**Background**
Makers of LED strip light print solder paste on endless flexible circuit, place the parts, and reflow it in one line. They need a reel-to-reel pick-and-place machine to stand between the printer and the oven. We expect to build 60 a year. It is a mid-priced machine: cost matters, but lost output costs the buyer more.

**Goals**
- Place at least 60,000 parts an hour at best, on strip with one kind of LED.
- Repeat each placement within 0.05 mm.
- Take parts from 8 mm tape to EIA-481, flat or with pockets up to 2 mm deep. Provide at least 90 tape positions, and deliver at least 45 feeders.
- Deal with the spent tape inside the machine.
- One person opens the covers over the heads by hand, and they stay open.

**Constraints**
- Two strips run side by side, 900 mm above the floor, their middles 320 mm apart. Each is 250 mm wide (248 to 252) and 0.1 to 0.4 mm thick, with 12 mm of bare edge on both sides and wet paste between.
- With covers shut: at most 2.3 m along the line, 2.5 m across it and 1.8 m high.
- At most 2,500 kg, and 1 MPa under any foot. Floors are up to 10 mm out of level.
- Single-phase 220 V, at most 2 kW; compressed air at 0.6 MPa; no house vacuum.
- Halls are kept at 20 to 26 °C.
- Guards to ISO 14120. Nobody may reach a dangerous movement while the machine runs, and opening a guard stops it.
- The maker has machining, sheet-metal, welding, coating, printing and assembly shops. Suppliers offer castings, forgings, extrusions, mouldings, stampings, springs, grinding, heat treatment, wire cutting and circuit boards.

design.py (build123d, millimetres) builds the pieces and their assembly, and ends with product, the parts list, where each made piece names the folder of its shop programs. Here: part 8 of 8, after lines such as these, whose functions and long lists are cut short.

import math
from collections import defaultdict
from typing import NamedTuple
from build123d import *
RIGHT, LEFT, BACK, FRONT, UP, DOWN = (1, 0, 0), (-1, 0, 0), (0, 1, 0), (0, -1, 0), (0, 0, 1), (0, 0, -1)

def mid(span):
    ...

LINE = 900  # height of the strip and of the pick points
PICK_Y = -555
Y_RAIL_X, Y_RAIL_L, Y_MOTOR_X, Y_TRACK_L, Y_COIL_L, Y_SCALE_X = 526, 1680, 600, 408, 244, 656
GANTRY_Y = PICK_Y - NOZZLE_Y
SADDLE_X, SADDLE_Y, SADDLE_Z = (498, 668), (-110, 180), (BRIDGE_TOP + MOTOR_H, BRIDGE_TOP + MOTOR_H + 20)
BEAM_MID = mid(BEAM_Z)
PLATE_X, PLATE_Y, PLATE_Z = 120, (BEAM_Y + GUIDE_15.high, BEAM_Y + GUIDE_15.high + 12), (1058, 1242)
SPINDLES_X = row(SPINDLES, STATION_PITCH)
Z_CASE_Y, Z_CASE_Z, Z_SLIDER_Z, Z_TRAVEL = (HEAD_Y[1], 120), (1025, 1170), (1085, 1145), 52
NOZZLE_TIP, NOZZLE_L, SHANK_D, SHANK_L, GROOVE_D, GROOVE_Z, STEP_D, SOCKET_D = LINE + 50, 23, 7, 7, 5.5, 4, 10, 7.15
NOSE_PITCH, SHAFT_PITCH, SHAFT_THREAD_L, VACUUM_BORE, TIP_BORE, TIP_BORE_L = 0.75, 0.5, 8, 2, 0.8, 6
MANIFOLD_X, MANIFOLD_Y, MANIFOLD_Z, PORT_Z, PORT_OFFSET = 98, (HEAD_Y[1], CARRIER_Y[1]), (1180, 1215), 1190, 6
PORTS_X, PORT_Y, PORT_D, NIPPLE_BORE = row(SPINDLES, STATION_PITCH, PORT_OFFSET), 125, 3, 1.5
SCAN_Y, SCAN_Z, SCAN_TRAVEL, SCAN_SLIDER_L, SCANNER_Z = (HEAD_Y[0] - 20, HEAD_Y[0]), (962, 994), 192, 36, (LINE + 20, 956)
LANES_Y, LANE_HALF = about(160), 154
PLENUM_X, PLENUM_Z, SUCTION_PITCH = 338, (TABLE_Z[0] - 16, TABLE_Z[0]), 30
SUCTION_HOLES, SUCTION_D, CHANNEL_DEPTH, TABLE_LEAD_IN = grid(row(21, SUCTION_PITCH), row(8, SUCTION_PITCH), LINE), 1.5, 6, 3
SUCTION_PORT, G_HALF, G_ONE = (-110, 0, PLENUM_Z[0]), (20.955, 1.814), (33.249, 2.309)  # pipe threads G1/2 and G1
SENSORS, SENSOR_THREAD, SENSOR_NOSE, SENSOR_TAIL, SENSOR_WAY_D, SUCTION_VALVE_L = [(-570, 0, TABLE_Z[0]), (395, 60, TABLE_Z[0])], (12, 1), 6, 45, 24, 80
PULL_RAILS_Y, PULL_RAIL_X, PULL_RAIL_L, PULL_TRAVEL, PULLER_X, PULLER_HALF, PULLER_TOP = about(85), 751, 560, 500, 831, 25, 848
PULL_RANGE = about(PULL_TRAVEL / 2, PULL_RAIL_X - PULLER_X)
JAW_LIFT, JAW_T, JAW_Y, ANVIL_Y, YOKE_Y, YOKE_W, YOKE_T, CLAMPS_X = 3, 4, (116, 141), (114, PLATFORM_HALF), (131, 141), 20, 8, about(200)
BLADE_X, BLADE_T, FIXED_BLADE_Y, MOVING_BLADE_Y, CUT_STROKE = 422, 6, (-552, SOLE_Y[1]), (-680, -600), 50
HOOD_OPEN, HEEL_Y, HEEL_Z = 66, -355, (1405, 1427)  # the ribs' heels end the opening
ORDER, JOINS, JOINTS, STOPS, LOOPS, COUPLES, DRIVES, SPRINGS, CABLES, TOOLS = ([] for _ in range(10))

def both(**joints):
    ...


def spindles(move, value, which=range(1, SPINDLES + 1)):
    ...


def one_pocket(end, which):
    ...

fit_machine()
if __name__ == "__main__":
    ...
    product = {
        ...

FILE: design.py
        "show": [
            {"move": both(hood=HOOD_OPEN, puller=PULL_RANGE[0], clamp=-JAW_LIFT), "seconds": 1},
            {"move": spindles("lift", LINE - NOZZLE_TIP + 0.5), "seconds": 0.3},
            {"move": spindles("lift", 0), "seconds": 0.3},
            {"move": both(y=LANES_Y[0] - PICK_Y - 60, x=-250, scanner=SCAN_TRAVEL) | spindles("turn", 90) | one_pocket("front", range(22, 32)) | one_pocket("rear", [1]), "seconds": 0.8},
            {"move": spindles("lift", LINE - NOZZLE_TIP + 1, range(1, 6)), "seconds": 0.25},
            {"move": spindles("lift", 0), "seconds": 0.25},
            {"move": both(y=LANES_Y[0] - PICK_Y + 40, x=250, cutter=CUT_STROKE), "seconds": 0.7},
            {"move": spindles("lift", LINE - NOZZLE_TIP + 1, range(6, 11)), "seconds": 0.25},
            {"move": spindles("lift", 0) | both(gripper=-JAW_LIFT, clamp=0), "seconds": 0.25},
            {"move": both(y=0, x=0, scanner=0, cutter=0, puller=PULL_RANGE[1]) | spindles("turn", 0), "seconds": 1.1},
            {"move": both(hood=0, gripper=0, puller=0), "seconds": 1},
        ],
        "spec": {
            "size": [2070, 2240, 1650], "grams": 2200000, "volts": 220, "watts": 1500, "bar": 6,
            "mates": [["Nozzle-1", "nozzle 7"], ["Spindle-1", "nozzle holder 7", [SPINDLES_X[0], PICK_Y, NOZZLE_TIP + NOZZLE_L], DOWN], ["Feeder body-1", "tape track 8"]],
            "work": [{"drive": joint, "by": by, "out": joint, "travel": travel, "newtons": newtons, "rated": next(d["rated"] for d in DRIVES if d["joint"] == joint)}
                     for joint, by, travel, newtons in (("front spindle 1 lift", "motor", Z_TRAVEL, 2.5), ("front puller", "motor", PULL_TRAVEL, 40), ("front gripper", "fluid", JAW_LIFT, 150),
                                                        ("front clamp", "fluid", JAW_LIFT, 300), ("front cutter", "fluid", CUT_STROKE, 400))],
            "flows": [{"of": "air", "bar": -0.8, "in": [SPINDLES_X[0], PICK_Y, NOZZLE_TIP + 1], "out": [PORTS_X[0], GANTRY_Y + PORT_Y, MANIFOLD_Z[1] + 5], "bore": TIP_BORE},
                      {"of": "air", "bar": -0.08, "in": [0, LANES_Y[0] + SUCTION_PITCH / 2, LINE - 1], "out": [SUCTION_PORT[0], LANES_Y[0], SUCTION_PORT[2] - SUCTION_VALVE_L + 2], "bore": SUCTION_D}],
            "loads": [{"on": "Right saddle-1", "newtons": 1900, "way": DOWN, "at": [Y_MOTOR_X, GANTRY_Y + mid(SADDLE_Y), SADDLE_Z[0]]},  # the magnets' pull
                      {"on": "Carriage plate-1", "newtons": 950, "way": FRONT, "at": [0, GANTRY_Y + PLATE_Y[0], BEAM_MID]},
                      {"in": "Manifold-1", "bar": 6}],
        },
    }
